# Layer palletizing robot: product brief

**Who and why**
- Food packers stack cartons by hand or one at a time. They want whole layers moved from a conveyor to pallets around one machine.
- The product is a palletizing robot arm on its own pedestal, with a vacuum gripper.

**Performance**
- Payload: 180 kg at the tool flange, gripper included.
- Reach: 3,195 mm from the slewing axis to the tool axis.
- Layers for 800 x 1,200 mm pallets, up to 80 kg, in any carton pattern. Cartons are at least 200 mm tall.
- Pallets are 144 mm high and stand on the floor, centred 2.3 m from the slewing axis. Stacks reach 2.0 m.
- The load stays level. Pallets may stand anywhere around the robot.
- Slewing at 90°/s or more.
- Layers placed to within ±2 mm.

**Safety**
- The load is held when power fails.
- If the control fails, the arm's slewing, lifting and tilting motions must be caught at their ends, from full speed with full load.

**Fits and limits**
- Floor area: 1.4 x 1.4 m. Installed mass: 1,900 kg at most.
- The robot lifts off its pedestal on fork tines up to 140 x 60 mm.
- Tool flange to ISO 9409-1, 125 mm bolt circle.
- A separate control cabinet supplies motor power from 400 V mains, and 24 V. Air comes at 6 bar.
- Dusty packing hall; electrical connection box to IP65.

**Business**
- 800 a year.
- Middle price: cost matters, but a stopped line costs the customer more.
- We are a machine builder with our own machining and welding shops. Tooling must pay back at this volume, and a small crew with a crane does final assembly.

---

# From brief to design

## What the load asks

The worst case is the full payload at full reach. About the shoulder, the payload alone gives 180 x 9.81 x 2.85 m = 5.0 kN m. With the arm's own weight I estimate 12.8 kN m. The gripper is budgeted at 85 kg, which leaves 95 kg for cartons.

## Layout

**1. Five driven axes, no levelling rods.** A1 slews, A2 and A3 move the arm, A5 levels the tool and A6 turns it. Parallelogram rods would save A5's motor. But the wrist joint allows 165° against the forearm, so a rod's lever would come within 7.5° of its dead point. Levelling about 650 N m on a 200 mm lever would then load the rod with 650 / (0.2 x sin 7.5°) = 25 kN. A motor has no dead point.

**2. Link lengths.** The shoulder stands 350 mm out, the link arm is 1,350 mm, the forearm 1,220 mm with 60 mm rise, and the tool axis lies 280 mm further on. With A2 at its 85° end, reach is 350 + 1,350 sin 85° + √(1,220² + 60²) + 280 = 3,196 mm.

**3. A table 1,028 mm high.** On the floor, the forearm would have to point more than 25° up to carry the top layer over a 2.0 m stack, and with this gripper the wrist stops at 25°. On the table, the foam still comes down to about 180 mm at 2.3 m. The first layer needs 344 mm. A table 200 mm higher would miss it.

**4. The link arm on one side.** A fork would need a second bearing at each joint. Each reducer already holds a preloaded pair of angular-contact bearings, so one side can do. Slewing tilts A2's pair with most of A1's torque, and a crash there with more; this must still be checked against the maker's rating. The link arm stands beside the forearm's plane, and the forearm can fold down to within 25° of it.

## Holding up the arm

**5. An oil and gas counterbalance.** Without help, A2 would need more than twice its 6.0 kN m rating. A cylinder pulls on a 185 mm crank behind the shoulder. With the link arm upright, the crank points almost at the cylinder's pivot and the pull gives almost no moment. As the arm goes down, the moment grows with the load.
- The annulus of a 70 mm piston on a 34.9 mm rod is 2,890 mm². At 200 bar it pulls 58 kN.
- Two 0.75 litre accumulators take the oil of 202 mm of stroke, and end at 165 to 200 bar. The moment is then 8.5 to 10.5 kN m.
- A steel spring would have to store about 8 kJ. At 2 J/cm³ that is 31 kg of wire, against 7 kg of accumulators.
- A disc bursts at 300 bar, below the accumulators' 330. At the barrel's 82 mm undercut this gives 30 x 70 / (2 x 6) = 175 MPa of hoop stress in S355.

## Drives

**6. Cycloidal reducers.** One arc minute of play at 3.2 m is 0.9 mm. At three to five, an ordinary planetary gearhead would spend most or all of the ±2 mm. A1 to A3 share one 28.6 N m motor type, and A5 and A6 a 9.5 N m one. Each has a spring-applied brake.

| Axis | Needed | Rated / peak, N m | Speed |
|---|---|---|---|
| A1 | about 3,700 kg m² to turn | 4,900 / 11,000 | 105°/s |
| A2 | 12.8 − 8.5 = 4.3 kN m level, about 5.0 at 45° | 6,000 / 17,000 | 107°/s |
| A3 | about 4.2 kN m | 5,700 / 9,000 | 114°/s |
| A5 | about 0.65 kN m | 1,250 / 2,700 | 173°/s |
| A6 | about 29 kg m² to turn | 750 / 2,000 | 242°/s |

With the link arm at 45°, the load asks 4.2 + 8.6 x sin 45° = 10.3 kN m of A2, and the counterbalance gives about 5.3. At its peak, A1 reaches full speed in 3,700 x 1.83 / 11,000 = 0.6 s. The fastest motor is A5's: 173 / 6 x 156 = 4,498 rpm, of 4,500 allowed. Rated torque holds at low speed only.

The joint bolts carry torque by friction, since the diamond dowels only set the angle. A2's 18 M16 hold 18 x 100 kN x 0.12 x 0.105 m = 22.7 kN m against 17. A3's 18 M12 hold 18 x 55 kN x 0.12 x 0.095 m = 11.3 kN m, about 6% short of the 12 that its reducer bears at peak. So A3's amplifier is limited to 9 kN m, and the bolts hold 11.3 / 9 = 1.26 times that.

## Stopping at the ends

**7. A tipping stop for A1.** A fixed stop with a 70 mm finger and two 90 mm buffers at 312 mm radius would take (70 + 180) / 312 = 46° out of the circle. So a finger on the column tips a steel lever from one buffer to the other, and A1 turns 370°.

**8. Polyurethane buffers, sized by energy.** Squeezed to half, they take 9 J/cm³.
- A1: 6.2 kJ of moving energy arrives, 6.7 can be taken.
- A2: 5.1 and 5.4 kJ.
- A3: 2.2 and 2.3 kJ.
- A5: 0.51 and 0.56 kJ.

## Structure

**9. Iron near the shoulder, aluminium beyond the elbow.** Base, column and link arm are ductile iron. In aluminium, the same link arm would bend about 2.4 times as far. Forearm and wrist frame are A356-T6, because a kilogram at the wrist costs A2 about 26 N m. Both have 12 mm walls.

**10. A welded table.** Legs and rails are 101.6 mm square tube with 6.35 mm walls, and the top is faced to 28 mm under the base's rim after welding. An A2 crash brings 265 kN x 0.258 m = 68 kN m. Over the diagonal, this torque alone asks about 15 kN of each of one foot's three M20 anchors; the arm's inertia force adds to that.

## Picking a layer

**11. Foam with 160 cells, not cups.** Cups would need a pattern for each carton. Each cell has a 1 mm orifice, so an uncovered one leaks little. At −0.3 bar the full mat lifts 160 x 1,187 mm² x 0.03 N/mm² = 5.7 kN, and an 80 kg layer weighs 0.8 kN. Four extruded chambers hang under a plate frame on four posts.

## Cables and hoses

**12. Through the middle of A1.** Its reducer is hollow and the motor stands beside it. The cables twist over 516 mm, up to 359° a metre, so motor phases are single screened cores and no cable is thicker than 5.3 mm. One conduit runs inside the link arm and serves the motors from the elbow on. The other runs outside and serves the gripper. At A6 a rotary feed-through passes air, signals and earth, so nothing twists there.

## Making, at 800 a year

- Large links and base: cored sand castings, milled. Patterns should pay back at this volume; permanent moulds for parts this size wouldn't, and welding them from plate takes too much labour.
- Cylinder and rod eyes: cast steel, machined.
- Pins, pivot cap, flange and cable tubes: turned. Pinions: broached, hobbed and case-hardened.
- Connection box, covers, brackets and gripper plates: laser-cut, and bent where needed.
- Table and ladder: sawn tube and cut plate, welded.
- Bought: motors, reducers, accumulators, seals, bearings, buffers, connectors, hose clamps, feed-through and ejectors.

## Assembly and service

1. Anchor the table. Join base, A1 reducer and column on the floor, then lower them onto two pins and fit eight M24 bolts.
2. Add A2's reducer, the link arm, the forearm with A3's reducer, and the wrist built on the bench. No brake holds these joints until the motors are on, so the arm stays slung from the crane, and a stand must hold it whenever the crane lifts the next part.
3. Fit the motors from outside, so that each can be changed without opening its joint. The brake comes off with the motor, so the arm must first be slung from a crane, and for A2 the counterbalance's pressure let off.
4. Push the counterbalance onto its rear pin, cap it, and pin its front eye to the crank.
5. Fit the gripper and the connection box. Lay the cables, close the split entry, panel and hatch, then screw on the ladder.
6. Fill with oil, charge the counterbalance, set A3's torque limit, zero the axes and test the brakes.

## Check against the brief

- Payload 180 kg: met on static torque; A3's bolted joint still needs its slip test, see below.
- Reach: met, 3,196 mm.
- Layer of 80 kg: met, 95 kg left beside the gripper's budget.
- Any carton pattern: to be tested with partly covered mats.
- First layer and 2.0 m stack at 2.3 m: met, the foam comes down to 180 mm where 344 is needed, and at 2.0 m the forearm still points about 26° down.
- Load level: A5's range covers it, about 26° to 76° of 120°; to be measured under load.
- All round: met, 370°. Slewing: met, 105°/s.
- ±2 mm: to be tested.
- Load held without power: the arm has brakes on all axes, to be tested. Missed for the cartons: the vacuum needs air and 24 V, and has no reserve. The ejectors need valves that stay open without current and an air receiver, sized by the air they use over a set holding time and checked by a leak test. The cell's gate has a lock that opens only with current, and the cabinet gives it current only when the vacuum switches and the carton sensor find the gripper empty. It still needs a handle that always opens it from inside.
- Caught at the ends: missed at A1, A2, A3 and A5's 120° end. Squeezed to half, the buffers take the moving energy. But weight adds about 4.3 kN m x 0.19 rad = 0.8 kJ at A2, more than the 0.3 kJ to spare, and 4.2 x 0.17 = 0.7 kJ at A3, which has 0.1; a motor that still pushes adds to that. At peak torque it brings up to 17.6 x 0.19 = 3.3 kJ at A2, 16.6 x 0.17 = 2.8 kJ at A3, 16.2 x 0.2 = 3.2 kJ at A1, which has 0.5, and 2.7 x 0.18 = 0.5 kJ at A5, which has 0.05. A1 to A3 are counted at their motor's full 52 A, since their lower limits are only settings: 52 x 1.59 x 0.85 = 70.3 N m, times 231 at A1, 250 at A2 and 236 at A3. All these buffers must be sized again with weight and peak motor torque, and lugs, abutments and anchors for their force, then tested. Missed at A5's other end: with this gripper the controller must stop it at 25°, short of the buffer beyond 45°. The abutment there must move, so that the buffer stops the wrist before the gripper hits the forearm; this may cost some of the 25°. A6 has software limits only.
- Floor area: met, 1,246 mm square over the feet.
- Mass: met by estimate, budget 1,603 kg and piece-by-piece tally about 1,711 kg; to be weighed.
- Fork tines: met, pockets 158 mm wide with 136 mm of clear height.
- Flange: met, eleven M10 on 125 mm and a 160 h8 spigot. IP65: to be tested.
- Supplies: drawn for 400 V, 24 V and 6 bar; the ejectors' air use must be worked out.
- Price and the patterns' payback: not costed; both need quotes before release.

Weak spots:
- A3's link bolts depend on a torque limit: with friction of 0.12 they would slip about 6% below the reducer's peak. They still need a slip test, and with the limit A3 speeds up more slowly. If the setting is lost, the motor's 16.6 kN m overloads bolts and reducer: either the drive must be unable to give it, or both must grow.
- A crash can yield the roots of lugs and abutments. This stays open until they are sized again; any crash calls for inspection and new buffers.
- The gripper limits how far the forearm may point up.

Open points, not yet in the model that follows:
- Buffers with their lugs, abutments and anchors, the new place of A5's abutment, a sure limit to A3's torque, the gate's handle and vacuum reserve: these hold up release.

design.py (build123d, millimetres) builds the pieces and their assembly, and ends with product, the parts list, where each made piece names the folder of its shop programs. Its other words: bodies: what moves as one, the first standing still; joins: how the copies of a body hold; joints: a tree, each at 0 in the pose drawn; stops: copies that meet at the end of a range; loops: pins that close a linkage; couples: gears, screws, belts and cables; followers: pushed along until they touch; order: each copy with the way it comes from, and how far; show: about six seconds of the product at work; stands: false if it is held, hung or bolted down; mounted: what a wall, door or bench holds; pushed: stays until it is moved on; part_of: the larger machine; yearly: how many are made in a year; spec: the ratings, loads, sizes and flows of such a product; drives: what moves each axis; tools: tool points with their payload; unit: two parts of one bought reducer or screw; harnesses: wires and cables with their ends, holds and runs, cut to length. Part 1 of 5:

FILE: design.py
"""Five-axis palletizing robot (180 kg, 3195 mm reach) on its pedestal, with a foam vacuum gripper."""
import functools
import math
from bisect import bisect
from collections import namedtuple
from itertools import accumulate

from build123d import *


# ---- Axes
HEADING = 59  # the arm's plane, from +x; the base's front is +y
SHOULDER_X, SHOULDER_Z = 350, 675
LINK_LENGTH = 1350
ARM_LENGTH, ARM_RISE = 1220, 60
WRIST_X, WRIST_DROP = 280, 250

# ---- Pedestal and cable ladder
TABLE, TABLE_HEIGHT = 1050, 1000
TUBE, TUBE_WALL, TUBE_RADIUS = 101.6, 6.35, 10
RAIL_LENGTH, LOW_RAIL_Z, TOP_RAIL_Z = TABLE - 2 * TUBE, 405, TABLE_HEIGHT - TUBE / 2
TOP, TOP_T, CAP_T = 1000, 28, 4.76
TOP_STOCK, TOP_ISLAND = 31.75, 640  # faced flat to 0.1 after welding, all but an island under the base's hollow
FOOT, FOOT_T, FOOT_AT, ANCHOR_AT, ANCHOR_HOLE, ANCHOR_HEIGHT = 210, 19.05, 518, 62, 22, 50
LEG_LENGTH = TABLE_HEIGHT - FOOT_T - CAP_T
LADDER_X, LADDER_WIDTH, LADDER_HEIGHT, LADDER_TUBE, LADDER_WALL = -35, 190, 1000, 31.75, 2
RUNG_LENGTH, RUNG_WIDTH, RUNG_T, RUNG_SCREWS = 290, 31.75, 6.35, 260
RUNG_HOLE, LADDER_WASHER = 9, (6.4, 17, 3)  # for M6, with room for what welding pulls
RUNG_SLOTS = (16, 7, 20, 8)  # for cable ties: length, width, pitch, count
RUNG_HEIGHTS = (TOP_RAIL_Z, LOW_RAIL_Z, 720, 250)

# ---- Castings and holes
STOCK, DRAFT = 3, 1.5  # on machined faces; degrees on walls that the pattern forms
EDGE_BREAK = 0.4  # of cut edges that a hand meets, by chamfer mill or tumbling; they are drawn square
CLEARANCE = {3: 3.4, 4: 4.5, 5: 5.5, 6: 6.6, 8: 9, 10: 11, 12: 13.5, 14: 15.5, 16: 17.5, 24: 25}
PITCH = {3: 0.5, 4: 0.7, 5: 0.8, 6: 1, 8: 1.25, 10: 1.5, 12: 1.75, 14: 2, 16: 2, 18: 2.5, 20: 2.5, 24: 3}
TAP_DRILL = {3: 2.5, 4: 3.3, 5: 4.2, 6: 5, 8: 6.8, 10: 8.5, 12: 10.2, 14: 12, 16: 14, 18: 15.5, 20: 17.5, 24: 21}

# ---- Drives. A reducer's z runs from its output face into the casting that holds its case.
Bolts = namedtuple("Bolts", "count size circle length")
Motor = namedtuple("Motor", "square length pilot flange bolts spline shaft")
Reducer = namedtuple("Reducer", "flange pilot output near far length case_bolts output_bolts wall bore sun crank room deck motor offset angle")
LARGE = Motor(180, 290, 114.3, 16, Bolts(4, 12, 200, 30), (23, 28, 6), 35)  # spline ISO 14, 6 x 23 x 28
SMALL = Motor(130, 230, 110, 12, Bolts(4, 8, 145, 25), (16, 20, 4), 25)  # spline ISO 14, 6 x 16 x 20
A1 = Reducer(470, 400, 340, 25, 60, 115, Bolts(24, 12, 436, 55), Bolts(18, 16, 290, 55), 30, 126, 75, 118, 165, 190, LARGE, 174, 123)
A2 = Reducer(390, 330, 270, 22, 50, 125, Bolts(24, 12, 360, 50), Bolts(18, 16, 210, 55), 30, 0, 20, 76, 150, 175, LARGE, 0, 180)
A3 = Reducer(326, 274, 224, 22, 48, 112, Bolts(24, 12, 300, 50), Bolts(18, 12, 190, 50), 30, 0, 20, 64, 135, 165, LARGE, 0, 0)
A5 = Reducer(224, 184, 140, 16, 35, 72, Bolts(16, 8, 204, 35), Bolts(12, 10, 112, 45), 25, 0, 14, 40, 92, 112, SMALL, 0, 0)
A6 = Reducer(250, 210, 168, 16, 30, 66, Bolts(12, 8, 230, 30), Bolts(12, 8, 140, 25), 13, 71, 42, 60, 105, 128, SMALL, 110, 94)
REDUCERS = {"A1": A1, "A2": A2, "A3": A3, "A5": A5, "A6": A6}
RIM, PILOT_DEPTH, PILOT_PLAY = 6, 14, 0.06  # the output's recess, the case's seat, and their play
SHAFT_WAY, SHOULDER, STUB = 66, 6, 30  # cored way for a motor's shaft; its shoulder and its end, from the flange
MODULE, BACKLASH = 2, 0.12
SPURS = {A1: (24, 150, 137, 22), A6: (26, 84, 83, 16)}  # pinion's teeth, centre gear's teeth, its z and width
INPUT_BEARINGS = {A1: (140, 175, 18), A2: (35, 62, 14), A3: (35, 62, 14), A5: (25, 42, 9), A6: (80, 100, 10)}  # 61828, 6007, 61905, 61816
RING_PINS, DOWEL, DOWEL_LENGTH, OIL_PLUG = 40, 8, 16, 10
DOWEL_PRESS = 0.02  # a p6 shank in a reamed H7 hole; both of its holes are blind
DOWEL_HEAD, DOWEL_LAND, DOWEL_WAIST = 7.9, 1, 6  # a diamond head: over its lands, their width, and across; its hole may lie 0.3 nearer the pilot or further off
TUBE_SEALS = {A1: (150, 12), A6: (85, 8)}  # outside and width, DIN 3760
SHAFT_SEALS = {LARGE: (47, 7), SMALL: (35, 7)}  # likewise, in a motor's pilot: they keep the reducer's oil from its bearing, winding and brake
CABLE_TUBE_WALL, CABLE_TUBE_LIPS, CABLE_TUBE_FLANGE = 5, {A1: 140, A6: 92}, 4
GEAR_GAP = 3  # from a centre gear to the faced bosses over it
THICK_WASHER = (10.5, 25, 4)  # DIN 7349, under M10 heads on aluminium: 42 kN press with 106 MPa
CORD, CORD_ROOM, CORD_GROOVE = 3, 2.3, 4  # static O-rings, squeezed 23%
FEELER, LONG_FEELER, FEELER_GAP = 40, 86, 2  # a zeroing cartridge's pin, and how far it stands off until the gauge pushes it in
NOTCHES = {A1: -90, A2: 6, A3: 84, A5: -70}  # angle of the zeroing notch on a reducer's case, which is dowelled to its link
LUG_TOP, LUG_SLOPE, LUG_ROOT, LUG_GAP = 28, 22, 44, 6

# ---- End stops, half a degree or more beyond the controller's limits
# A buffer is a block of 92 Shore A polyurethane on a steel plate: width, height and length. Squeezed to half, it has taken 9 J a cm3 and presses with 43 MPa.
# Each takes its axis's moving energy at full speed, stretched out with 180 kg, the motor's rotor included, but not yet what weight and a pushing motor add:
#   A1 brings 6.2 kJ, its buffer takes 6.7 and ends at 385 kN; A2 5.1 kJ, 5.4 and 265 kN; A3 2.2 kJ, 2.3 and 135 kN; A5 0.51 kJ, 0.56 and 54 kN
BASE_BUFFER, LARGE_BUFFER, SMALL_BUFFER, WRIST_BUFFER = (120, 76, 90), (70, 90, 104), (55, 60, 90), (48, 30, 56)
BUFFER_PLATE, BUFFER_SCREWS, WRIST_BUFFER_SCREWS = 6, 36, 24
Stop = namedtuple("Stop", "buffer radius z angle spread turns")  # a lug's angle, from it to each buffer's middle, and how far it turns to each abutment
STOPS = {A2: Stop(LARGE_BUFFER, 258, 50, NOTCHES[A2], 20.5, (50.5, -86)), A3: Stop(SMALL_BUFFER, 244, 8, -84, 17, (65.5, -91)),
         A5: Stop(WRIST_BUFFER, 142, 14, NOTCHES[A5], 24, (46, -121))}
# A1 turns more than once round: a finger on the column tips a lever over, from one buffer onto the other, in a pocket on the base's front
FINGER_WIDTH, FINGER_REACH, FINGER_Z = 70, 312, (283, 376)  # it passes 4 over the buffers
FINGER_GAP, FINGER_FLOOR = 6, 274  # the base's room beside it, and that room's floor
FINGER_BEVEL = (15, 22)  # lies flat on the lever when the buffer is squeezed to half
LEVER_WIDTH, LEVER_LENGTH, LEVER_HUB, LEVER_T, LEVER_TILT, LEVER_Y, LEVER_Z, LEVER_BUFFER = 56, 278, 64, 76.2, 23, 248, 70, 180
LEVER_POCKET, BULGE = 80, 15  # the pocket's width at the pivot, and the room on either side for a buffer's bulge
LEVER_SHIM = (25, 35, 1.8)  # DIN 988, on either side of it, picked to suit the casting
POCKET_WALL, POCKET_END, POCKET_FLOOR = 20, 32, 33  # its side walls, the walls behind the buffers, and the height of its floor
LEVER_SCREW = (25, 120, 20, 27)  # shoulder and its length, thread and its length; the shoulder lies in both side walls

# ---- Base and connector box
BASE, BASE_ROUND, BASE_FLANGE, BASE_TOP = 830, 1000, 30, 218
BASE_FOOT, BASE_CROWN = ((408, 190), (200, 325)), ((384, 110), (190, 238))  # corners of the body, below and above
BASE_BOLT_CIRCLE, BASE_BOLT_SPREAD, BASE_PIN, BASE_PIN_SHANK = 896, 8.3, 20, 12
DRAIN, DRAIN_OUTLET = [(0, 100)], (-172, 324, 62)  # of A1: in its carrier, and where its hose ends outside
POCKET_X, POCKET_WIDTH, POCKET_Z, POCKET_HEIGHT = 293, 158, 122, 156
COLLAR, COLLAR_BORE, COLLAR_TOP = 524, 492, 252
BOX_WIDTH, BOX_BOTTOM, BOX_TOP, BOX_FRONT, BOX_REAR, BOX_T, SIDE_INSET = 380, 4, 372, -340, -505, 2.66, 5
PANEL_T, BOX_FRAME_T, BOX_FRAME_WIDTH, BOX_SCREW_X, BOX_SCREW_Z = 4.76, 6.35, 20, 140, (33, 343)
GASKET_T, GASKET_GAP, GASKET_WIDTH, GASKET_CORNER = 2, 1.6, 16, 6  # squeezed 20%
HAND_HOLE, HAND_HOLE_Z = (190, 130), 119  # in the box's back: a hand reaches the conduit's clamp in the base
ENTRY_BORE, ENTRY_FLANGE, ENTRY_LENGTH, ENTRY_SCREWS = 34, (240, 162), 18, (218, 110)  # a split frame shuts it round the laid cables, from inside the box
MOTOR_SOCKET, DATA_SOCKET = (-104, 282, 120), (40, 308, 73)  # x, z and length on the panel: housing sizes 24 B (screws 130 x 32) and 10 B (83 x 32)
MOTOR_HOOD, DATA_HOOD = (76, 42), (58, 24)  # height, and gland: M40 and M20
INSERT, INSERT_Z, INSERTS = (34.2, 14.6), (-10, 22), 6  # a 24 B frame takes six single modules: one for each motor, one for all brakes
HATCH, HATCH_OPENING, HATCH_SCREWS = (296, 132), (240, 84), (268, 110)
CLINCH_HOLE = 8.7
BLANKS = [(146, 326), (92, 270), (142, 270), (136, 214), (-52, 328)]
TOOL_SOCKET, AIR_INLET, EARTH_STUD = (-45, 262), (-5, 195), (-62, 120)
SPARE_UNIONS = [(-129, 179), (30, 226)]
SPARE_THREADS = [(88, 214), (30, 196), (-68, 181), (-8, 80), (-90, 42), (124, 42)]  # M5, for further earth leads and cable clips; screws with sealant close them
BOARD, BOARD_T, SPACER = (170, 110), 1.6, 12
BOARD_HOLES = [(-80, 50), (80, 50), *[(x, -50) for x in (-80, -14, 14, 80)]]  # four spacers back the row of sockets

# ---- Sculpted bodies. Rows: place along the body, its two sides, its bottom and top, and how full the section is.
DRUM, DRUM_RIB = 464, 40
COLUMN_ROWS = [(-470, -172, 30, 584, 664, 3.5), (-420, -178, 34, 556, 682, 4), (-330, -166, 28, 505, 680, 4.5), (-220, -160, -5, 392, 672, 5), (-110, -156, -50, 370, 682, 5),
               (0, -142, -35, 368, 730, 5), (100, -122, 85, 366, 800, 4.5), (210, -96, 92, 380, 858, 4), (330, -92, 66, 455, 888, 4), (430, -88, 26, 508, 846, 4)]
COLUMN_WALL, COLUMN_PARTING, CHEEK, CHEEK_Y, MOTOR_BOWL, CABLE_WELL = 16, -74, 432, 52, 290, 156
CHEEK_RECESS, CHEEK_RUN_OUT = CHEEK + 14, 540  # A2's face lies in a recess; the wall steps in behind it, and runs out to this circle
LINK_ROWS = [(-70, -290, -153, -150, 254, 6), (0, -328, -153, -156, 250, 6), (75, -384, -154, -161, 230, 5.5), (165, -402, -157, -163, 194, 5), (290, -403, -166, -160, 160, 5),
             (540, -402, -185, -147, 140, 5), (820, -395, -190, -132, 134, 5),
             (1060, -380, -172, -124, 132, 4.5), (1200, -350, -146, -138, 146, 4), (1340, -284, -136, -156, 158, 4), (1420, -246, -138, -132, 132, 4)]
LINK_WALL, LINK_HUB, LINK_HEAD, LINK_HEAD_Y, LINK_RECESS, LINK_ARCH, LINK_MOUTH = 12, 400, 334, -248, 266, 242, 56
LINK_RIM = [(10, 0, 24, 12), (10, 0, 24, 12), (10, 8, 22, 12), (4, 8, 9, 6)]  # the first rows' outer, inner, front and rear wall are so much thicker
LINK_SWEEP = [(-345, LINK_MOUTH), (-258, 4), (-202, -72)]  # y, z: the front wall runs out on this arc, from the mouth down to the stop lug
EAR_WEB = [(-170, 40), (-306, 40), (-290, -18), (-200, -78), (-170, -104)]  # y, z: likewise a web from the ear's root to the hub
LUG_SECTIONS = [(140, [(-100, -116), (100, -62), (100, -1), (-100, -1)]), (283, [(-62, -50), (62, -50), (62, -1), (-62, -1)])]  # of the arm that carries A2's stop lug
EAR, EAR_LEAN, FORK_GAP, FORK_FACE = 112, 24, 60, -280
FORK_SLOT, FORK_CORNER, FORK_FILLET = [(-135, -200), (-135, 30), (-195, 123), (-400, 123), (-400, -200)], 50, 12  # x, z: the rod swings here
BOOT_ROOM, BOOT_ROOM_FROM, BOOT_ROOM_ANGLE = 124, 80, 122  # a hollow at the slot's upper end takes the opened boot, along the rod as it lies at A2's rear stop
LOAD_PADS = [(x, z) for x in (-62, 62) for z in (425, 575)]  # for extra loads on the link arm
LOAD_PAD_Y = -406
ARM_ROWS = [(20, -76, 24, -172, 166, 4), (150, -77, 70, -160, 160, 4), (270, -84, 92, -140, 150, 4), (450, -104, 84, -115, 140, 4), (750, -120, 44, -84, 148, 4),
            (1020, -133, -14, -66, 168, 4), (1130, -135, -24, -59, 175, 4.5), (1338, -135, -24, -58, 178, 4.5)]
ARM_WALL, ARM_HUB, ARM_HUB_Y, TIP_RECESS, TIP_FACE = 12, 378, 44, 160, -134
HEEL, HEEL_WIDTH = [(-122, 172), (-184, 172), (-234, 66), (-168, -60), (-122, -60)], 96
ARM_WINDOWS = [(420, 14), (740, 32)]  # core holes, which the wrist's cables pass
ARM_WINDOW = (130, 70)
WRIST_ROWS = [(-104, 28, 88, -122, -50, 3.5), (-50, 24, 92, -184, -30, 4), (10, 22, 94, -211, -10, 5), (105, 14, 102, -212, 14, 5), (190, -62, 118, -211, -92, 5), (270, -116, 122, -208, -108, 5)]
WRIST_HUB, WRIST_POT, WRIST_SKIRT = 252, 282, -213
COVER_T, TIP_COVER, TIP_COVER_SCREWS = 1.9, 190, 176

# ---- Tool flange, ISO 9409-1-125-11-M10: spigot 160 h8, recess 80 H7, pin 10 H7
FLANGE, FLANGE_T, FLANGE_SPIGOT, FLANGE_PILOT, FLANGE_STEP, FLANGE_BORE, FLANGE_PIN = 184, 22, 160, 80, 8, 60, 10
TOOL_BOLTS, TOOL_PIN_ANGLE = Bolts(12, 10, 125, 40), 60  # from the gripper's x; the pin points forward at A6's zero
SWIVEL, SWIVEL_LENGTH, SWIVEL_HEAD, SWIVEL_ARM, SWIVEL_PORTS, SWIVEL_SCREWS = 56, 168, 20, 62, 26, Bolts(4, 5, 46, 25)  # rotary feed-through in the wrist's bore

# ---- Counterbalance. Its z runs from the rear pivot to the rod eye.
# Oil on the rod's side, 95 bar with the link arm upright and 165 to 200 bar with it level, gives A2 8.5 to 10.5 kN m there.
PIVOT_X, PIVOT_Z, BALANCER_Y, CRANK = -440, 622, -232, 185
PIVOT_BOSS, PIVOT_FACE, PIVOT_END = 132, -194, 42
BALANCER_LENGTH = math.hypot(SHOULDER_X - CRANK - PIVOT_X, SHOULDER_Z - PIVOT_Z)
BALANCER_SLOPE = math.degrees(math.asin((SHOULDER_Z - PIVOT_Z) / BALANCER_LENGTH))
REAR_BEARING, FRONT_BEARING = (50, 80, 40), (35, 62, 36)  # SL04 5010 and 5007
BEARING_PRESS, BEARING_PLAY = 0.02, 0.02  # outer rings tight between shoulder and circlip; inner rings slide onto ground pins
REAR_CIRCLIP, FRONT_CIRCLIP = (83.5, 2.5), (65, 2)  # DIN 472 for 80 and 62: groove and thickness
REAR_EYE, REAR_EYE_WIDTH, ROD_EYE, ROD_EYE_WIDTH, ROD_NECK, ROD_NECK_LENGTH = 126, 64, 86, 52, 42, 86
BARREL, BARREL_BORE, BARREL_FROM, BARREL_TO = 88.9, 70, 106, 414
BARREL_THREAD, THREAD_FROM, THREAD_TO, SPIGOT, SPIGOT_SEAL = 85, 355, 395, 82, 404  # M85 x 2, then a plain end in an O-ring
BARREL_RELIEF, LOCK_NUT = (70.6, 132), (110, 16)  # the hone's run-out beside the weld; slotted nut KM 17
HEAD, HEAD_FROM, HEAD_TO, NOSE, NOSE_TO, GALLERY_Z = 116, 374, 462, 84, 482, 436
ROD, ROD_FROM, ROD_THREAD, ROD_STUD, ROD_PILOT, ROD_FLATS, PISTON_LENGTH, PISTON_NUT = 34.925, 175, 24, 32, 25, 30, 38, (36, 24)  # 240 of stroke: A2 takes 202, its squeezed buffer 37 more
# Housings, depth and width: ISO 7425 for a slide ring on its O-ring, ISO 10766 for guide rings; the second rod seal and the wiper
SLIDE_GROOVE, GUIDE_GROOVE, LIP_GROOVE, WIPER_GROOVE = (5.5, 4.2), (2.5, 9.7), (4, 6.3), (4, 5)
SLIDE_RING, SLIDE_CORD, METAL_GAP, BAND_PLAY, BAND_GAP = 2.6, 3.5, 0.2, 0.12, 2  # the cord is squeezed 17% and fills 79%; only the guide rings bear
FLASK, FLASK_LENGTH, FLASK_TILT, FLASK_PORT = 124, 160, 18, (84, 403)
GAUGE_ANGLE, FILL_ANGLE, PORT_RADIUS = 48, 112, 106

# ---- Hose holders: bore, height of the hose's middle, width, screws apart, screw size, foot
Holder = namedtuple("Holder", "bore height width screws size foot")
WIDE, MEDIUM, NARROW = Holder(72, 52, 40, 112, 8, 17), Holder(54, 42, 34, 92, 8, 17), Holder(20, 22, 22, 54, 6, 10)
SLEEVE, SLEEVE_COLLAR, SLEEVE_PLAY = 82, (90, 4), 0.4  # grips the end of A1's conduit, and turns in the base's clamp
GUIDE, GUIDE_RING, GUIDE_AHEAD = Holder(94, 61, 64, 112, 8, 10), (13, 28), 22  # the hose slides in this ring as the wrist tilts
BRACKET_T, BRACKET_WIDTH, BRACKET_RADIUS = 9.53, 60, 19

# ---- Gripper. Its z = 0 is the flange's face.
PLATE_T, ADAPTER, ADAPTER_BORE, POST_AT, POST, POST_LENGTH = 19.05, 320, 66, 132, 38.1, 97
# Drawn to 50 kN, a post's shoulders lift at 290 N m and slip at 7.5 kN; A6's peak torque asks 130 N m and 2.7 kN
POST_STUD, POST_PILOT, POST_PLAY = 16, (18, 12), 0.2
CENTRING_RING, CENTRING_BORE, CENTRING_PRESS = FLANGE_PILOT - 0.03, 34, 0.06
FRAME = (700, 940)
CHAMBER, CHAMBER_SKIN, CHAMBER_WEB, CHAMBERS, CHAMBER_PITCH = (748, 287, 54), 6, 12, 4, 290  # the gaps take up the extrusions' scatter
END_T, FOAM_T, ORIFICE, ORIFICE_GRID = 6.35, 25, 1, (72, 68, 10, 4)  # an uncovered cell leaks 7 l/min; all 160 lift 5.7 kN at -0.3 bar
CHAMBER_SCREWS, FITTING_AT = (-325, -190, 0, 190, 325), (262, 72)
ELBOW_TURNS = (65, 80, -80, -60)  # of the left ones, from the front
TERMINAL, TERMINAL_Y, TERMINAL_SCREWS = (280, 70, 136), 290, (320, 44)
FRAME_TOP = -PLATE_T - POST_LENGTH
CHAMBER_TOP = FRAME_TOP - PLATE_T

X, Y, Z = Vector(1, 0, 0), Vector(0, 1, 0), Vector(0, 0, 1)
ADD, CUT = Mode.ADD, Mode.SUBTRACT


# ======== Ways of modelling

def facing(at, way, along=None):
    """A work plane at a point, looking out along way."""
    way = Vector(way)
    return Plane(origin=at, z_dir=way, x_dir=along or (Y if abs(way.X) > 0.999 else X - way * way.X / way.length ** 2))


def back(plane, z=0):
    """The plane at height z of another, looking the other way."""
    return Plane(origin=plane.from_local_coords((0, 0, z)), x_dir=plane.x_dir, z_dir=-plane.z_dir)


def polar(radius, angle):
    return radius * math.cos(math.radians(angle)), radius * math.sin(math.radians(angle))


def upright(angle):
    """A direction in the arm's plane, from forward toward up."""
    x, z = polar(1, angle)
    return Vector(x, 0, z)


def circle_of(bolts):
    return [polar(bolts.circle / 2, (k + 0.5) * 360 / bolts.count) for k in range(bolts.count)]


def pair(apart):
    return [(-apart / 2, 0), (apart / 2, 0)]


def corners(dx, dy):
    return [(i * dx / 2, j * dy / 2) for i in (-1, 1) for j in (-1, 1)]


def lean(height, draft=DRAFT):
    """How much wider a drafted feature is at its root."""
    return 2 * height * math.tan(math.radians(draft))


def rod(d, z0, z1, plane=Plane.XY, mode=ADD, spots=((0, 0),), edge=0, draft=0):
    """Cylinders square to a plane, with draft or rounded edges if asked."""
    with BuildPart() as one:
        with BuildSketch(Plane.XY.offset(z0)):
            Circle((d + lean(z1 - z0, draft)) / 2)
        extrude(amount=z1 - z0, taper=draft)
        if edge:
            fillet(one.edges().filter_by(GeomType.CIRCLE), edge)
    add([plane.location * Pos(*spot) * one.part for spot in spots], mode=mode)


def block(length, width, z0, z1, plane=Plane.XY, mode=ADD, radius=0, at=(0, 0), edge=0, draft=0):
    """A block square to a plane, with round corners, a rounded top edge and draft if asked."""
    more = lean(z1 - z0, draft)
    with BuildPart() as one:
        with BuildSketch(Plane.XY.offset(z0)):
            RectangleRounded(length + more, width + more, radius + more / 2) if radius else Rectangle(length + more, width + more)
        extrude(amount=z1 - z0, taper=draft)
        if edge:
            fillet(one.edges().group_by(Axis.Z)[-1], edge)
    add(plane.location * Pos(*at) * one.part, mode=mode)


def prism(outline, z0, z1, plane=Plane.XY, mode=ADD, radius=0, draft=0):
    """An outline extruded square to a plane, with round corners and draft if asked."""
    with BuildPart() as one:
        with BuildSketch(Plane.XY.offset(z0)) as face:
            Polygon(*outline, align=None)
            if radius:
                fillet(face.vertices(), radius)
        extrude(amount=z1 - z0, dir=Z, taper=draft)
    add(plane.location * one.part, mode=mode)


def revolved(profile):
    """A solid of revolution about z, from (diameter, z) corners; a third number rounds that corner."""
    with BuildPart() as solid:
        with BuildSketch(Plane.XZ) as half:
            Polygon(*[(c[0] / 2, c[1]) for c in profile], align=None)
            for d, z, radius in (c for c in profile if len(c) == 3):
                fillet(half.vertices().sort_by_distance((d / 2, z))[0], radius)
        revolve(axis=Axis.Z)
    return solid.part


def turned(profile, plane=Plane.XY, mode=ADD):
    add(plane.location * revolved(profile), mode=mode)


def ring(bore, outside, z0, z1):
    return revolved([(bore, z0), (outside, z0), (outside, z1), (bore, z1)])


def relief(d, z, width, plane=Plane.XY):
    """A round-bottomed groove down to d, with its middle at z."""
    with Locations(plane.offset(z).location):
        Torus((d + width) / 2, width / 2, mode=CUT)


def section(x, y0, y1, z0, z1, n, mid):
    """The outline across x, widest at height mid. n: 2 an ellipse, 6 nearly square. Both halves lean in by the draft."""
    y, half, edges = (y0 + y1) / 2, (y1 - y0) / 2, []
    for high in (z1 - mid, z0 - mid):
        inward = lean(abs(high)) / 2
        turns = [k * math.pi / 200 for k in range(201)]
        rise = [abs(math.sin(t)) ** (2 / n) if 0 < k < 200 else 0 for k, t in enumerate(turns)]
        fine = [(y + (half - inward * r) * math.copysign(abs(math.cos(t)) ** (2 / n), math.cos(t)), mid + high * r) for t, r in zip(turns, rise)]
        run = [0, *accumulate(math.dist(a, b) for a, b in zip(fine, fine[1:]))]
        spots = [(bisect(run, s := run[-1] * k / 12) - 1, s) for k in range(1, 12)]
        inner = [[u + (v - u) * (s - run[i]) / (run[i + 1] - run[i]) for u, v in zip(fine[i], fine[i + 1])] for i, s in spots]
        ways = [Vector(0, -inward, way * high).normalized() * (run[-1] / 12) for way in (1, -1)]
        edges.append(Edge.make_spline([Vector(x, *p) for p in (fine[0], *inner, fine[-1])], ways, parameters=list(range(13)), scale=False))
    return Wire(edges)


def even(rows, count):
    """Rows at even steps, on curves through the given ones that never overshoot them."""
    steps = [math.hypot(b[0] - a[0], max(abs(v - u) for u, v in zip(a[1:5], b[1:5]))) for a, b in zip(rows, rows[1:])]
    rates = [[(v - u) / h for u, v in zip(a, b)] for a, b, h in zip(rows, rows[1:], steps)]
    slopes = [rates[0], *([2 * p * q / (p + q) if p * q > 0 else 0 for p, q in zip(a, b)] for a, b in zip(rates, rates[1:])), rates[-1]]
    for i in range(count):
        s, k = i * sum(steps) / (count - 1), 0
        while k < len(steps) - 1 and s > steps[k]:
            s, k = s - steps[k], k + 1
        t, h = s / steps[k], steps[k]
        yield [(1 + 2 * t) * (1 - t) ** 2 * a + t * (1 - t) ** 2 * h * p + t * t * (3 - 2 * t) * b + t * t * (t - 1) * h * q
               for a, b, p, q in zip(rows[k], rows[k + 1], slopes[k], slopes[k + 1])]


def sculpted(rows, wall=0, nose=0, parting=None, at=Plane.XY, count=20):
    """A smooth solid along x through rows; with wall, the room inside it. nose rounds its far end as a barrel about y."""
    rows = [(x, y0 + wall, y1 - wall, z0 + wall, z1 - wall, n) for x, y0, y1, z0, z1, n in rows]
    if nose:
        x, y0, y1, z0, z1, n = rows.pop()
        for f in (1, 0.99, 0.97, 0.93, 0.87, 0.8, 0.7, 0.6, 0.5, 0.4, 0.3, 0.2):
            rows.append((x - nose * (1 - math.sqrt(1 - f * f)), y0, y1, (z0 + z1 - f * (z1 - z0)) / 2, (z0 + z1 + f * (z1 - z0)) / 2, n))
    return Solid.make_loft([at * section(*r, (r[3] + r[4]) / 2 if parting is None else parting) for r in even(rows, count)])


# Machined features. Each plane lies on the finished face and looks out toward the tool.
Seat = namedtuple("Seat", "plane d rise cored lead bored", defaults=(0, 0, False))  # a round face or bore: its height, the cast hole in it, its lead-in; bored to IT6
Groove = namedtuple("Groove", "plane d width")  # in a bore, from the plane outward
Pad = namedtuple("Pad", "plane length width rise")  # a flat with round ends
Flank = namedtuple("Flank", "plane length rise")  # an upright face along the plane's x, with the stock on its +y side
Holes = namedtuple("Holes", "plane spots d depth kind pitch", defaults=("drill", None))  # drill, tap, ream or spot (face); depth at the full size; pitch if fine
CENTRE = [(0, 0)]


def drilling(holes):
    """The drill's size and its depth at full diameter."""
    if holes.kind == "tap":
        return holes.d - holes.pitch if holes.pitch else TAP_DRILL[holes.d], holes.depth + 3 * (holes.pitch or PITCH[holes.d])
    return (holes.d - (0.5 if holes.d > 13 else 0.2), holes.depth + 2) if holes.kind == "ream" else (holes.d, holes.depth)


def machine(features):
    """Cuts faces, seats and holes from the part in hand."""
    faces, taps, drills = [], [], []
    for f in features:
        if isinstance(f, Seat):
            mouth = [(f.d, f.rise - f.lead), (f.d + 2 * f.lead, f.rise)] if f.lead else [(f.d, f.rise)]
            faces.append(f.plane.location * revolved([(0, 0), (f.d, 0), *mouth, (0, f.rise)]))
        elif isinstance(f, Groove):
            faces.append(Solid.make_cylinder(f.d / 2, f.width, f.plane))
        elif isinstance(f, Flank):
            faces.append(f.plane.location * Pos(-f.length / 2, 0) * Solid.make_box(f.length, STOCK + 1, f.rise))
        elif isinstance(f, Pad):
            with BuildSketch(f.plane) as flat:
                SlotOverall(f.length, f.width)
            faces.append(extrude(flat.sketch, amount=f.rise, dir=f.plane.z_dir, mode=Mode.PRIVATE))
        else:
            d, depth = drilling(f)
            step = [(f.d, -f.depth), (d, -f.depth)] if d < f.d else []
            hole = revolved([(0, 1), (f.d, 1), *step, (d, -depth), (0, -depth - 0.3 * d * (f.kind != "spot"))])
            (taps if f.kind == "tap" else drills).extend(f.plane.location * Pos(*spot) * hole for spot in f.spots)
    for cutters in (faces, taps, drills):
        if cutters:
            add(cutters, mode=CUT)


# ======== What the joints share

# Each reducer's output face, in the frame of the casting that holds its case, and of the one bolted to its carrier
CASE_AT = {A1: facing((0, 0, 215), Z), A2: facing((SHOULDER_X, -150, SHOULDER_Z), Y), A3: facing((0, -130, 0), Y),
           A5: facing((0, -15, 0), Y), A6: facing((WRIST_X, 0, FLANGE_T - WRIST_DROP), Z)}
OUTPUT_AT = {A1: CASE_AT[A1], A2: facing((0, CASE_AT[A2].origin.Y, 0), Y), A3: facing((0, CASE_AT[A3].origin.Y, LINK_LENGTH), Y),
             A5: facing((ARM_LENGTH, CASE_AT[A5].origin.Y, ARM_RISE), Y), A6: facing((0, 0, FLANGE_T), Z)}
OIL_PLUGS = {A1: [(62, 162), (-170, 18)], A2: [(0, 110), (0, -110)], A3: [(0, 110), (0, -110)], A5: [(78, 0), (-78, 0)], A6: [(-30, -76), (45, -68)]}


def motor_face(r):
    return Plane(CASE_AT[r].location * Rot(0, 0, r.angle) * Pos(r.offset, 0, r.deck))


def gear_room(r):
    """The cored oil room behind a reducer, with bosses that keep the motor's threads blind, and the ways for its shaft and the cable tube."""
    d, wide, threads_end = r.pilot - 2 * STOCK, r.pilot + 22, r.far + 36
    turned([(0, r.far - 10), (d, r.far - 10), (d, threads_end), (wide, threads_end + 9), (wide, r.room - 5), (wide - 10, r.room), (0, r.room)], CASE_AT[r], CUT)
    rod(2 * r.motor.bolts.size, r.room - r.deck - 4, -10, motor_face(r), spots=circle_of(r.motor.bolts))
    rod(SHAFT_WAY, r.length - r.deck + 3, 10, motor_face(r), CUT)
    if r.bore:
        rod(r.bore + 6, r.room - 5, r.deck + 10, CASE_AT[r], CUT)


def motor_bowl(r):
    """The hollow in which a motor sits, with a raised face for its flange."""
    turned([(0, STOCK), (246, STOCK), (250, -2), (MOTOR_BOWL - 24, -2), (MOTOR_BOWL - 12, 4), (MOTOR_BOWL + 40, 130), (0, 130)], motor_face(r), CUT)


def motor_bolts(r):
    """1.6 diameters of thread in aluminium."""
    return r.motor.bolts._replace(length=35) if r is A3 else r.motor.bolts


def case_dowel_spot(r):
    return [(-r.case_bolts.circle / 2, 0)]


def case_cuts(r, face, deck):
    """Face, seat, dowel hole and threads for a reducer's case; face, pilot and threads for its motor; on a hollow one the seal's seat, and room over the centre gear."""
    side, top, m, bolts = back(CASE_AT[r], r.far), motor_face(r), r.motor, motor_bolts(r)
    cuts = [Seat(side, face, STOCK + 1, r.pilot - 2 * STOCK), Seat(side.offset(-PILOT_DEPTH), r.pilot, PILOT_DEPTH, r.pilot - 2 * STOCK, 1),
            Holes(side, circle_of(r.case_bolts), r.case_bolts.size, r.case_bolts.length - (r.far - r.near) + 3, "tap"), Holes(side, case_dowel_spot(r), DOWEL, DOWEL_LENGTH / 2, "ream"),
            Seat(top, deck, STOCK + 1, SHAFT_WAY), Seat(top.offset(-RIM), m.pilot, RIM, SHAFT_WAY, 1),
            Holes(top, circle_of(bolts), bolts.size, bolts.length - m.flange + bolts.size / 4, "tap")]
    if r.bore:
        (outside, width), (_, _, z, gear_width) = TUBE_SEALS[r], SPURS[r]
        ceiling = back(top, z + gear_width + GEAR_GAP - r.deck)
        cuts += [Seat(back(CASE_AT[r], r.room + width), outside, width, r.bore + 6, 1), Holes(ceiling.offset(STOCK), circle_of(bolts)[1:3], 2 * bolts.size + 2, STOCK, "spot")]
    return cuts


def oil_holes(r):
    return Holes(CASE_AT[r].offset(r.deck), OIL_PLUGS[r], OIL_PLUG, r.deck - r.room + 7, "tap")


def plug_seats(r):
    """A hollow reducer's oil plugs lie outside the motor's face, so each sealing ring has a spot face"""
    return Holes(CASE_AT[r].offset(r.deck + STOCK), OIL_PLUGS[r], 2 * OIL_PLUG, STOCK, "spot")


def return_holes(r):
    """Inside the motor's O-ring: they lead oil back from its pilot, and hold the casting on the machine."""
    spots = circle_of(Bolts(4, 6, 90, 0))
    return Holes(motor_face(r).offset(STOCK), spots[1:3] if r.offset else spots, CLEARANCE[6], r.deck - r.room + 7)


def dowel_spot(r):
    return [(r.output / 2 - DOWEL if r is A6 else r.output_bolts.circle / 2, 0)]


def bolt_land(r):
    """Inside and outside of the ring on which the output bolts bear."""
    return r.output_bolts.circle - 40, r.output_bolts.circle + (32 if r is A5 else 28)


def output_plate(r):
    """The cast plate that a carrier is bolted to: a rim for its pilot, a land for the bolts on either side, a thinner middle."""
    inner, outer = bolt_land(r)
    rim, low = r.output + 30, -r.wall + STOCK
    rod(r.output - 2 * STOCK, low + 1, RIM + 20, OUTPUT_AT[r], CUT)
    middle = [(inner, STOCK), (inner - 12, -STOCK), (0, -STOCK)] if not r.bore else [(0, STOCK)]
    turned([(0, low), (inner - 12, low), (inner, -r.wall - STOCK), (outer, -r.wall - STOCK), (outer + 8, low), (rim + 2, low), (rim, RIM + STOCK),
            (r.output - 2 * STOCK, RIM + STOCK), (r.output - 2 * STOCK - 1, STOCK), *middle], OUTPUT_AT[r])


def output_cuts(r):
    face, (inner, outer) = OUTPUT_AT[r], bolt_land(r)
    cored = r.bore - 2 * CABLE_TUBE_WALL if r.bore else inner - 12
    return [Seat(face.offset(RIM), r.output + 36, STOCK + 1, r.output - 2 * STOCK), Seat(face, r.output, RIM, cored, 1),
            Holes(back(face, -r.wall - STOCK), circle_of(r.output_bolts), THICK_WASHER[1] + 1, STOCK, "spot") if r in (A2, A5) else Seat(back(face, -r.wall), outer + 6, STOCK + 1, inner - 12),
            Holes(face, circle_of(r.output_bolts), CLEARANCE[r.output_bolts.size], r.wall + STOCK + 1),
            Holes(face, dowel_spot(r), DOWEL, DOWEL_LENGTH / 2, "ream")]


def lug_face(r):
    """The outer face of a link's lug over the reducer's flange: the zeroing cartridge sits here."""
    way = upright(NOTCHES[r])
    return facing(OUTPUT_AT[r].origin + way * (r.flange / 2 + FEELER_GAP + (LONG_FEELER if r is A2 else FEELER)) + Y * (r.far - LUG_GAP - 10), way, Y)


def cartridge_holes(plane, depth):
    return [Holes(plane, CENTRE, 10, 19, "tap"), Holes(plane, CENTRE, max(7, depth / 10), depth)] if depth > 30 else [Holes(plane, CENTRE, 10, depth, "tap")]


def zeroing_lug(r, root):
    """A lug that stands out from a link's hub and reaches over the reducer's flange."""
    top = r.flange / 2 + FEELER_GAP + FEELER
    half = lambda at: LUG_TOP / 2 + (top - at) * math.tan(math.radians(LUG_SLOPE))
    with BuildPart() as lug:
        prism([(root, -half(root)), (top, -half(top)), (top, half(top)), (root, half(root))], -LUG_ROOT, r.far - LUG_GAP, radius=5)
        rod(r.flange + 10, -3, r.far, mode=CUT)
    add(swung(OUTPUT_AT[r], NOTCHES[r]).location * lug.part)


def swung(plane, angle):
    """A level joint's plane, with its x turned from forward toward up."""
    return Plane(plane.location * Rot(0, 0, -angle))


def buffer_seats(r):
    """The two flanks of a stop lug."""
    s = STOPS[r]
    return [Plane(swung(OUTPUT_AT[r], s.angle + way * s.spread).location * facing((s.radius, way * s.buffer[2] / 2, s.z), Y * -way, Z).location) for way in (1, -1)]


def buffer_spots(buffer):
    return [(0, y) for y, _ in pair(WRIST_BUFFER_SCREWS)] if buffer is WRIST_BUFFER else pair(BUFFER_SCREWS)


def buffer_holes(buffer, seats):
    return [Holes(seat, buffer_spots(buffer), 6, 12, "tap") for seat in seats]


def stop_lug(r, root):
    """A wedge on a link's inner side, with a buffer on each flank."""
    s = STOPS[r]
    width, height, length = s.buffer
    flank = [Vector(s.radius + x, -length / 2).rotate(Axis.Z, s.spread) for x, _ in pair(width)]
    prism([*[(p.X, -p.Y) for p in flank], *[(p.X, p.Y) for p in flank[::-1]]], root, s.z + height / 2, swung(OUTPUT_AT[r], s.angle), radius=3)


def cartridge_notch(r):
    """Across the top of a stop lug, down to the zeroing cartridge's seat."""
    block(300, 32, 0, 30, lug_face(r), CUT)


def abutments(r, z0, z1, foot):
    """Two cast blocks that the buffers run against. foot: the corners by which one grows out of its casting, as radius and distance behind its face."""
    s = STOPS[r]
    top, face = s.radius + s.buffer[0] / 2, s.buffer[2] / 2 - 1
    for way, turn in zip((1, -1), s.turns):
        outline = [(foot[-1][0], face), (top, face), *[(x, face + y) for x, y in foot]]
        prism([(x, way * y) for x, y in outline[::way]], -z1, -z0, back(swung(CASE_AT[r], s.angle + turn + way * s.spread)), radius=5, draft=DRAFT)


def holder_boss(plane, h, depth):
    """A cast pad for a hose holder."""
    block(h.screws + 3 * h.size, h.width, -depth, 0, plane, radius=h.width / 2 - 6, draft=DRAFT)


def holder_holes(plane, h):
    return Holes(plane, pair(h.screws), h.size, 2 * h.size + 1, "tap")


# ======== Base

BASE_BOLTS = [polar(BASE_BOLT_CIRCLE / 2, corner + way * BASE_BOLT_SPREAD) for corner in range(45, 360, 90) for way in (-1, 1)]
BASE_PINS = [polar(BASE_BOLT_CIRCLE / 2, corner) for corner in (-45, 135)]
BASE_TOOLING = corners(444, 770) + corners(784, 464)  # hold the casting on the machine
BOX_FACE = facing((0, BOX_FRONT, 0), -Y)
BOX_SCREWS = [(x, z) for x in (-BOX_SCREW_X, BOX_SCREW_X) for z in BOX_SCREW_Z]
BASE_HOLDER = facing((0, -286, 44), Z)
BASE_CARTRIDGE = facing((-A1.flange / 2 - FEELER_GAP - FEELER, 0, COLLAR_TOP + 6), -X)
LEVER_SEAT, DRAIN_FACE, DRAIN_WALL = facing((0, LEVER_Y, LEVER_Z), Y), facing(DRAIN_OUTLET, Y), 40
POCKET_FACE = LEVER_SEAT.offset(LEVER_POCKET + POCKET_WALL)
LEVER_THREAD = POCKET_FACE.offset(2 - LEVER_SCREW[1])
LEVER_BUFFERS = [Plane(swung(LEVER_SEAT, 90 + way * LEVER_TILT).location * facing((LEVER_BUFFER, -way * (LEVER_WIDTH / 2 + BASE_BUFFER[2]), LEVER_POCKET / 2), Y * way, Z).location)
                 for way in (1, -1)]
BASE_WINDOW = (300, 150, 119)  # width, height and middle of the cable way into the connector box
BASE_CUTS = [
    Seat(facing((0, 0, 0), -Z), BASE_ROUND + 10, STOCK + 1, 700), *output_cuts(A1),
    Seat(OUTPUT_AT[A1].offset(-CABLE_TUBE_FLANGE), CABLE_TUBE_LIPS[A1], CABLE_TUBE_FLANGE, A1.bore - 2 * CABLE_TUBE_WALL, 0.5),
    *[Seat(facing((x, y, BASE_FLANGE), Z), 50, STOCK + 1) for x, y in BASE_BOLTS],
    Holes(facing((0, 0, 0), -Z), BASE_BOLTS, CLEARANCE[24], BASE_FLANGE + 5),
    Holes(facing((0, 0, 0), -Z), [(x, -y) for x, y in BASE_PINS], BASE_PIN, BASE_FLANGE + 5, "ream")]
BASE_JIG = [Holes(facing((0, 0, BASE_FLANGE + STOCK), Z), BASE_TOOLING, 6.6, BASE_FLANGE + 10), Holes(BOX_FACE, BOX_SCREWS, 6, 12, "tap"),
            *cartridge_holes(BASE_CARTRIDGE, 34), Holes(facing((0, BASE_HOLDER.origin.Y, 22), -Z), pair(WIDE.screws), CLEARANCE[8], 25),
            *buffer_holes(BASE_BUFFER, LEVER_BUFFERS), Holes(DRAIN_FACE, CENTRE, 16, DRAIN_WALL + 6, "tap", 1.5),
            Holes(POCKET_FACE, CENTRE, LEVER_SCREW[0], LEVER_SCREW[1] - 2), Holes(LEVER_THREAD, CENTRE, LEVER_SCREW[2], LEVER_SCREW[3] + 12, "tap"),
            Holes(facing((0, LEVER_Y + LEVER_POCKET / 2, 16), -Z), CENTRE, 10, POCKET_WALL)]  # lets water out of the pocket
LEVER_JIG = [Holes(Plane.XY.offset(LEVER_T), CENTRE, LEVER_SCREW[0], LEVER_T + 1, "ream")]


def base_outline(z, points, radius):
    (x0, y0), (x1, y1) = points
    with BuildSketch(Plane.XY.offset(z)) as outline:
        Polygon((x0, -y0), (x0, y0), (x1, y1), (-x1, y1), (-x0, y0), (-x0, -y0), (-x1, -y1), (x1, -y1), align=None)
        fillet(outline.vertices(), radius)
    return outline.sketch


def neck_room():
    """The core that hollows the neck behind the connector box"""
    with BuildPart() as room:
        block(BOX_WIDTH - 40, 170, -116, 5, BOX_FACE, radius=20, at=(0, 243))
        turned([(0, 100), (COLLAR + 6, 100), (COLLAR + 6, COLLAR_TOP + 4), (2 * FINGER_REACH + 44, COLLAR_TOP + 4), (2 * FINGER_REACH + 44, 340), (0, 340)], mode=CUT)
        block(170, 100, COLLAR_TOP + 4, 340, mode=CUT, at=(0, BOX_FRONT))
    return room.part


def pocket_outline(behind, above, below, foot):
    """The vee in which the stop lever tips, so far behind, above and below the buffers' seats. foot: its lowest corner."""
    half = BASE_BUFFER[0] / 2
    corner = lambda radius: Vector(LEVER_WIDTH / 2 + BASE_BUFFER[2] + behind, radius).rotate(Axis.Z, -LEVER_TILT) + Y * LEVER_Z
    side = [foot, *[(p.X, p.Y) for p in map(corner, (LEVER_BUFFER - half - below, LEVER_BUFFER + half + above))]]
    return side + [(-x, z) for x, z in side[::-1]]


def pocket_body(outline, wall, corner, edge):
    half = LEVER_POCKET / 2 + BULGE + wall
    with BuildPart() as pocket:
        prism(outline, -half, half, Plane.XZ.offset(-LEVER_Y - LEVER_POCKET / 2), radius=corner)
        fillet(pocket.faces().filter_by(Plane.XZ).edges(), edge)
    return pocket.part

@functools.cache
def cast_base():
    with BuildPart() as base:
        loft([base_outline(BASE_FLANGE, BASE_FOOT, 24), base_outline(BASE_TOP, BASE_CROWN, 24)])
        fillet(base.edges().group_by(Axis.Z)[-1], 14)
        for x in (-POCKET_X, POCKET_X):  # fork pockets, with rounded mouths
            block(POCKET_WIDTH, POCKET_HEIGHT, -BASE / 2, BASE / 2, Plane.XZ, CUT, 20, (x, POCKET_Z))
        fillet([edge for face in base.faces() for mouth in face.inner_wires() for edge in mouth.edges()], 3)
        with BuildSketch(back(Plane.XY, BASE_FLANGE + STOCK)) as flange:
            Rectangle(BASE, BASE)
            Circle(BASE_ROUND / 2, mode=Mode.INTERSECT)
            fillet(flange.vertices(), 60)
        extrude(amount=BASE_FLANGE + 2 * STOCK, taper=DRAFT)
        block(BOX_WIDTH + 6, 200, -10, BASE_FLANGE + 10, mode=CUT, at=(0, BOX_FRONT - 100))
        rod(COLLAR, 180, COLLAR_TOP, edge=6, draft=DRAFT)
        foot = (BOX_WIDTH + lean(BOX_TOP - 22)) / 2
        prism([(-foot, 22), (foot, 22), (BOX_WIDTH / 2, BOX_TOP), (-BOX_WIDTH / 2, BOX_TOP)], -180, 0, BOX_FACE, radius=4)  # neck for the connector box
        block(36, 44, -37, 0, BASE_CARTRIDGE, radius=10, at=(0, 8))
        swing = 2 * (FINGER_REACH + FINGER_GAP)
        turned([(0, FINGER_FLOOR), (swing, FINGER_FLOOR, 5), (swing + 5, BOX_TOP + 5), (0, BOX_TOP + 5)], mode=CUT)  # the stop finger and the A1 motor's boss swing here
        with BuildSketch(Plane.XY.offset(-10)):  # open below
            RectangleRounded(400, 550, 40)
            with Locations((0, -280)):
                Rectangle(180, 70, mode=CUT)
        extrude(amount=BASE_HOLDER.origin.Z + 10, mode=CUT)
        with BuildSketch(Plane.XY.offset(BASE_HOLDER.origin.Z)):
            RectangleRounded(400, 604, 40)
        with BuildSketch(OUTPUT_AT[A1].offset(STOCK - A1.wall + 6)):
            RectangleRounded(396, 468, 40)
        loft(mode=CUT)
        turned([(0, -10), (740, -10), (700, 22), (0, 22)], mode=CUT)  # relief under the flange
        rod(24, -10, 8, mode=CUT, spots=BASE_TOOLING, draft=2 * DRAFT)
        block(*BASE_WINDOW[:2], -140, 5, BOX_FACE, CUT, 24, (0, BASE_WINDOW[2]))
        add(neck_room(), mode=CUT)
        add(pocket_body(pocket_outline(POCKET_END, 2, POCKET_WALL + 10, (96, 16)), POCKET_WALL, 14, 10))  # for the stop lever
        add(pocket_body(pocket_outline(0, 60, 10, (36, POCKET_FLOOR)), 0, 9, 8), mode=CUT)
        for z0, z1 in ((-BULGE - POCKET_WALL - 14, 0), (LEVER_POCKET, LEVER_POCKET + BULGE + 1)):
            rod(LEVER_HUB + 16, z0, z1, LEVER_SEAT)
        rod(44, 0, 30, POCKET_FACE, CUT)
        turned([(0, BASE_TOP - 2), (COLLAR_BORE, BASE_TOP - 2, 5), (COLLAR_BORE + 8, BOX_TOP + 5), (0, BOX_TOP + 5)], mode=CUT)
        block(190, 80, BASE_TOP - 2, BOX_TOP, mode=CUT, at=(0, LEVER_Y))  # the collar is open here
        rod(34, -DRAIN_WALL, 0, DRAIN_FACE)
        output_plate(A1)
        rod(A1.bore - 2 * CABLE_TUBE_WALL, -50, 20, OUTPUT_AT[A1], CUT)
        rod(32, -50, 20, OUTPUT_AT[A1], CUT, DRAIN)
    return base.part


def make_base():
    with BuildPart() as base:
        add(cast_base())
        machine(BASE_CUTS + BASE_JIG)
    return base.part


def make_stop_lever():
    with BuildPart() as lever:
        with BuildSketch():
            Circle(LEVER_HUB / 2)
            with Locations((LEVER_LENGTH / 2, 0)):
                RectangleRounded(LEVER_LENGTH, LEVER_WIDTH, 8)
        extrude(amount=LEVER_T)
        machine(LEVER_JIG)
    return lever.part


# ======== Column

DECK = CASE_AT[A1].origin.Z + A1.deck
PIVOT = facing((PIVOT_X, PIVOT_FACE, PIVOT_Z), -Y)
PIVOT_DEPTH = 56
REAR_HOLDER = facing(PIVOT.origin + Y * 120 + upright(232) * 84, upright(232))
TRAY_PAD = facing((-16, -226, DECK), Z)
BRACKET_PAD = facing((-228, 22, 574), Y, upright(40))
TRAY_SCREWS, BRACKET_SCREWS = 60, 30
CHEEK_BOSS = facing((178, -132, 838), -Y)
LEFT_REST, RIGHT_REST = facing((-92, 266, DECK - 47), Z), facing((-16, -248, DECK - 23), -Y)  # faced square to A1; the column lies on them while A2's seats are cut
COLUMN_CUTS = [
    *case_cuts(A1, DRUM + 24, 240), *case_cuts(A2, CHEEK + 8, 252),
    Seat(PIVOT, 112, STOCK + 1), Seat(PIVOT.offset(-PIVOT_DEPTH), REAR_BEARING[0], PIVOT_DEPTH, REAR_BEARING[0] - 2 * STOCK, 1, True),
    Pad(TRAY_PAD, 130, 60, STOCK + 1), Holes(TRAY_PAD, pair(TRAY_SCREWS), 10, 20, "tap"),
    Seat(BRACKET_PAD, 84, STOCK + 1), Holes(BRACKET_PAD, pair(BRACKET_SCREWS), 8, 15, "tap"), Flank(LEFT_REST, 76, 46), Pad(RIGHT_REST, 130, 60, STOCK)]
COLUMN_TOOLING = [(-330, 600), (118, 500), (100, 630)]  # hold the casting on the machine
COLUMN_TOOLING_JIG = [Holes(facing((x, y, z), Y * (1 if y > 0 else -1)), CENTRE, 6.6, 44) for (x, z), ys in zip(COLUMN_TOOLING, ((-170, 32), (-122,), (-126, 90))) for y in ys]
COLUMN_JIG = [holder_holes(REAR_HOLDER, WIDE), oil_holes(A1), oil_holes(A2), Holes(CHEEK_BOSS, CENTRE, 16, 28, "tap")]


@functools.cache
def column_room():
    """The core that hollows the outrigger and the cheek's root"""
    with BuildPart() as room:
        for x, y0, y1, z0, z1, _ in even(COLUMN_ROWS[1:-1], 13):
            width, height = y1 - y0 - 2 * COLUMN_WALL, z1 - z0 - 2 * COLUMN_WALL
            with BuildSketch(facing((x, (y0 + y1) / 2, (z0 + z1) / 2), X)) as outline:
                Rectangle(width, height)
                chamfer(outline.vertices(), 0.19 * math.sqrt(width * height))
        loft(ruled=True)
        turned([(0, -100), (CHEEK_RUN_OUT, -100), (CHEEK_RUN_OUT, A2.far - COLUMN_WALL), (CHEEK_RECESS, A2.far + COLUMN_WALL), (A2.flange - 4, A2.far + COLUMN_WALL, COLUMN_WALL / 2),
                (A2.flange - 4, A2.room + 6), (MOTOR_BOWL + 18, A2.deck), (MOTOR_BOWL + 70, 300), (0, 300)], CASE_AT[A2], CUT)
        rod(PIVOT_BOSS - 20, -300, 20, PIVOT, CUT)
        rod(DRUM + 20, 0, DECK - 4, mode=CUT)
        rod(CABLE_WELL + 2 * COLUMN_WALL, 0, 1000, mode=CUT)
        rod(64, -34, 20, BRACKET_PAD, CUT)
        block(200, 100, 380, 500, mode=CUT, at=(SHOULDER_X - 20, -85))
    return room.part


def stop_finger():
    """On the drum's rear; it tips A1's stop lever"""
    half, (low, high), (bevel, rise) = FINGER_WIDTH / 2, FINGER_Z, FINGER_BEVEL
    tip, root = math.sqrt(FINGER_REACH ** 2 - half ** 2), LEVER_Y - 4
    with BuildPart() as finger:
        prism([(-200, -half - 44), (-root, -half), (-tip, -half), (-tip, half), (-root, half), (-200, half + 44)], low, high, radius=4)
        for way in (-1, 1):
            prism([(way * (half - bevel), low), (way * half, low), (way * half, low + rise)][::way], -FINGER_REACH, -root, Plane.YZ, CUT)
        prism([(-tip, high - 24), (-root, high), (-tip, high)], -half - 5, half + 5, Plane.XZ, CUT)
    return finger.part


def buffer_way():
    """Under the cheek, where A2's front buffer comes down onto its abutment."""
    s = STOPS[A2]
    with BuildPart() as way:
        block(110, 170, 0, s.z + s.buffer[1] / 2 + LUG_GAP, at=(s.radius - 10, s.buffer[2] / 2 - 85))
        rod(CHEEK + 2, 0, A2.deck, mode=CUT)
    return swung(CASE_AT[A2], s.angle + s.turns[1] - s.spread).location * way.part


@functools.cache
def cast_column():
    skirt = CASE_AT[A1].origin.Z + A1.far - STOCK
    with BuildPart() as column:
        turned([(0, skirt), (DRUM - 12, skirt), (DRUM - 12, skirt + 44), (DRUM, skirt + 62), (DRUM, DECK + STOCK, 26), (0, DECK + STOCK)])
        rib = revolved([(0, skirt), (DRUM_RIB, skirt), (DRUM_RIB, skirt + 46), (DRUM_RIB - 18, skirt + 57), (0, skirt + 57)])
        add([Pos(*spot) * rib for spot in circle_of(A1.case_bolts)])
        turned([(0, -46), (150, -46), (236, -40, 12), (236, STOCK), (0, STOCK)], motor_face(A1))
        add(sculpted(COLUMN_ROWS))
        block(70, 44, -36, STOCK, facing(LEFT_REST.origin + Z * 23, Y), radius=4)
        add(stop_finger())
        cheek = CHEEK_Y - CASE_AT[A2].origin.Y
        turned([(0, A2.far - STOCK), (CHEEK, A2.far - STOCK), (CHEEK - 12, cheek - 60, 60), (CHEEK - 110, cheek, 20), (0, cheek)], CASE_AT[A2])
        turned([(0, STOCK), (96, STOCK), (PIVOT_BOSS - 2, -8, 10), (PIVOT_BOSS + 3, PIVOT_FACE - COLUMN_PARTING), (PIVOT_BOSS - 2, PIVOT_FACE - PIVOT_END, 30), (0, PIVOT_FACE - PIVOT_END)], PIVOT)
        block(WIDE.screws + 24, WIDE.width, -84, 0, REAR_HOLDER, radius=14)
        block(100, 76, -48, STOCK, TRAY_PAD, radius=22, at=(0, 14))
        rod(76, -44, STOCK, BRACKET_PAD, draft=DRAFT)
        add(column_room(), mode=CUT)
        abutments(A2, 6, 135, [(286, 56), (132, 130), (124, 100), (182, 34)])
        add(buffer_way(), mode=CUT)
        block(60, 70, 900, SHOULDER_Z + 304, radius=10, at=(SHOULDER_X - 32, -100))  # its flat top rests on the machine
        turned([(0, 0), (32, 0, 3), (40, -100), (0, -100)], CHEEK_BOSS)
        rod(REAR_BEARING[0] - 2 * STOCK, -100, 10, PIVOT, CUT)
        rod(70, -PIVOT_END + PIVOT_FACE - 10, -PIVOT_DEPTH - 20, PIVOT, CUT)  # core holes
        block(110, 56, -PIVOT_END + PIVOT_FACE + 40, -PIVOT_DEPTH - 24, PIVOT, CUT, 20, (50, 0))
        rod(80, 20, 130, facing((130, 0, 494), Y), CUT)
        motor_bowl(A2)
        turned([(0, DECK), (CABLE_WELL, DECK, 8), (CABLE_WELL, 1000), (0, 1000)], mode=CUT)
        rod(CHEEK_RECESS, 0, A2.far - STOCK, CASE_AT[A2], CUT, draft=2 * DRAFT)
        gear_room(A1)
        gear_room(A2)
    return column.part


def make_column():
    with BuildPart() as column:
        add(cast_column())
        machine(COLUMN_CUTS + COLUMN_TOOLING_JIG + COLUMN_JIG + [return_holes(A1), return_holes(A2), plug_seats(A1)])
    return column.part


# ======== Link arm

LINK_AXIS = Plane(origin=(0, 0, 0), x_dir=Z, z_dir=-X)
FORK = facing((-CRANK, FORK_FACE, 0), -Y, upright(-14))
FORK_DEPTH, PIN_HEAD, PIN_SEAT, PIN_SCREWS = 93, 72, 45, 60
# The bearing lies between the pin's shoulder and a spacer on the faced inner cheek, with 0.15 of end play
PIN_STEP, CRANK_SPACER, SPACER_FLANGE = BALANCER_Y - FORK_FACE - FRONT_BEARING[2] / 2, (35.1, 44, 9), (48, 3)
INNER_CHEEK = FORK.offset(-PIN_STEP - FRONT_BEARING[2] - CRANK_SPACER[2] - 0.15)
PIN_CAP, PIN_CAP_HEIGHT, PIN_CAP_SLOPE = 76.2, 37, 35  # flush with the ear
LINK_HOLDERS = [facing((2, -409, 205), -Y), facing((-6, -388, 1065), -Y)]
INNER_HOLDERS = [facing((0, -372, 150), Y), facing((0, -340, 1125), Y)]  # inside the arm
INNER_WALL = 24
HUB_FACE, HUB_COVER = back(OUTPUT_AT[A2], -A2.wall - 18), LINK_ARCH - 2
HUB_SCREWS = circle_of(Bolts(4, 5, 126, 10))
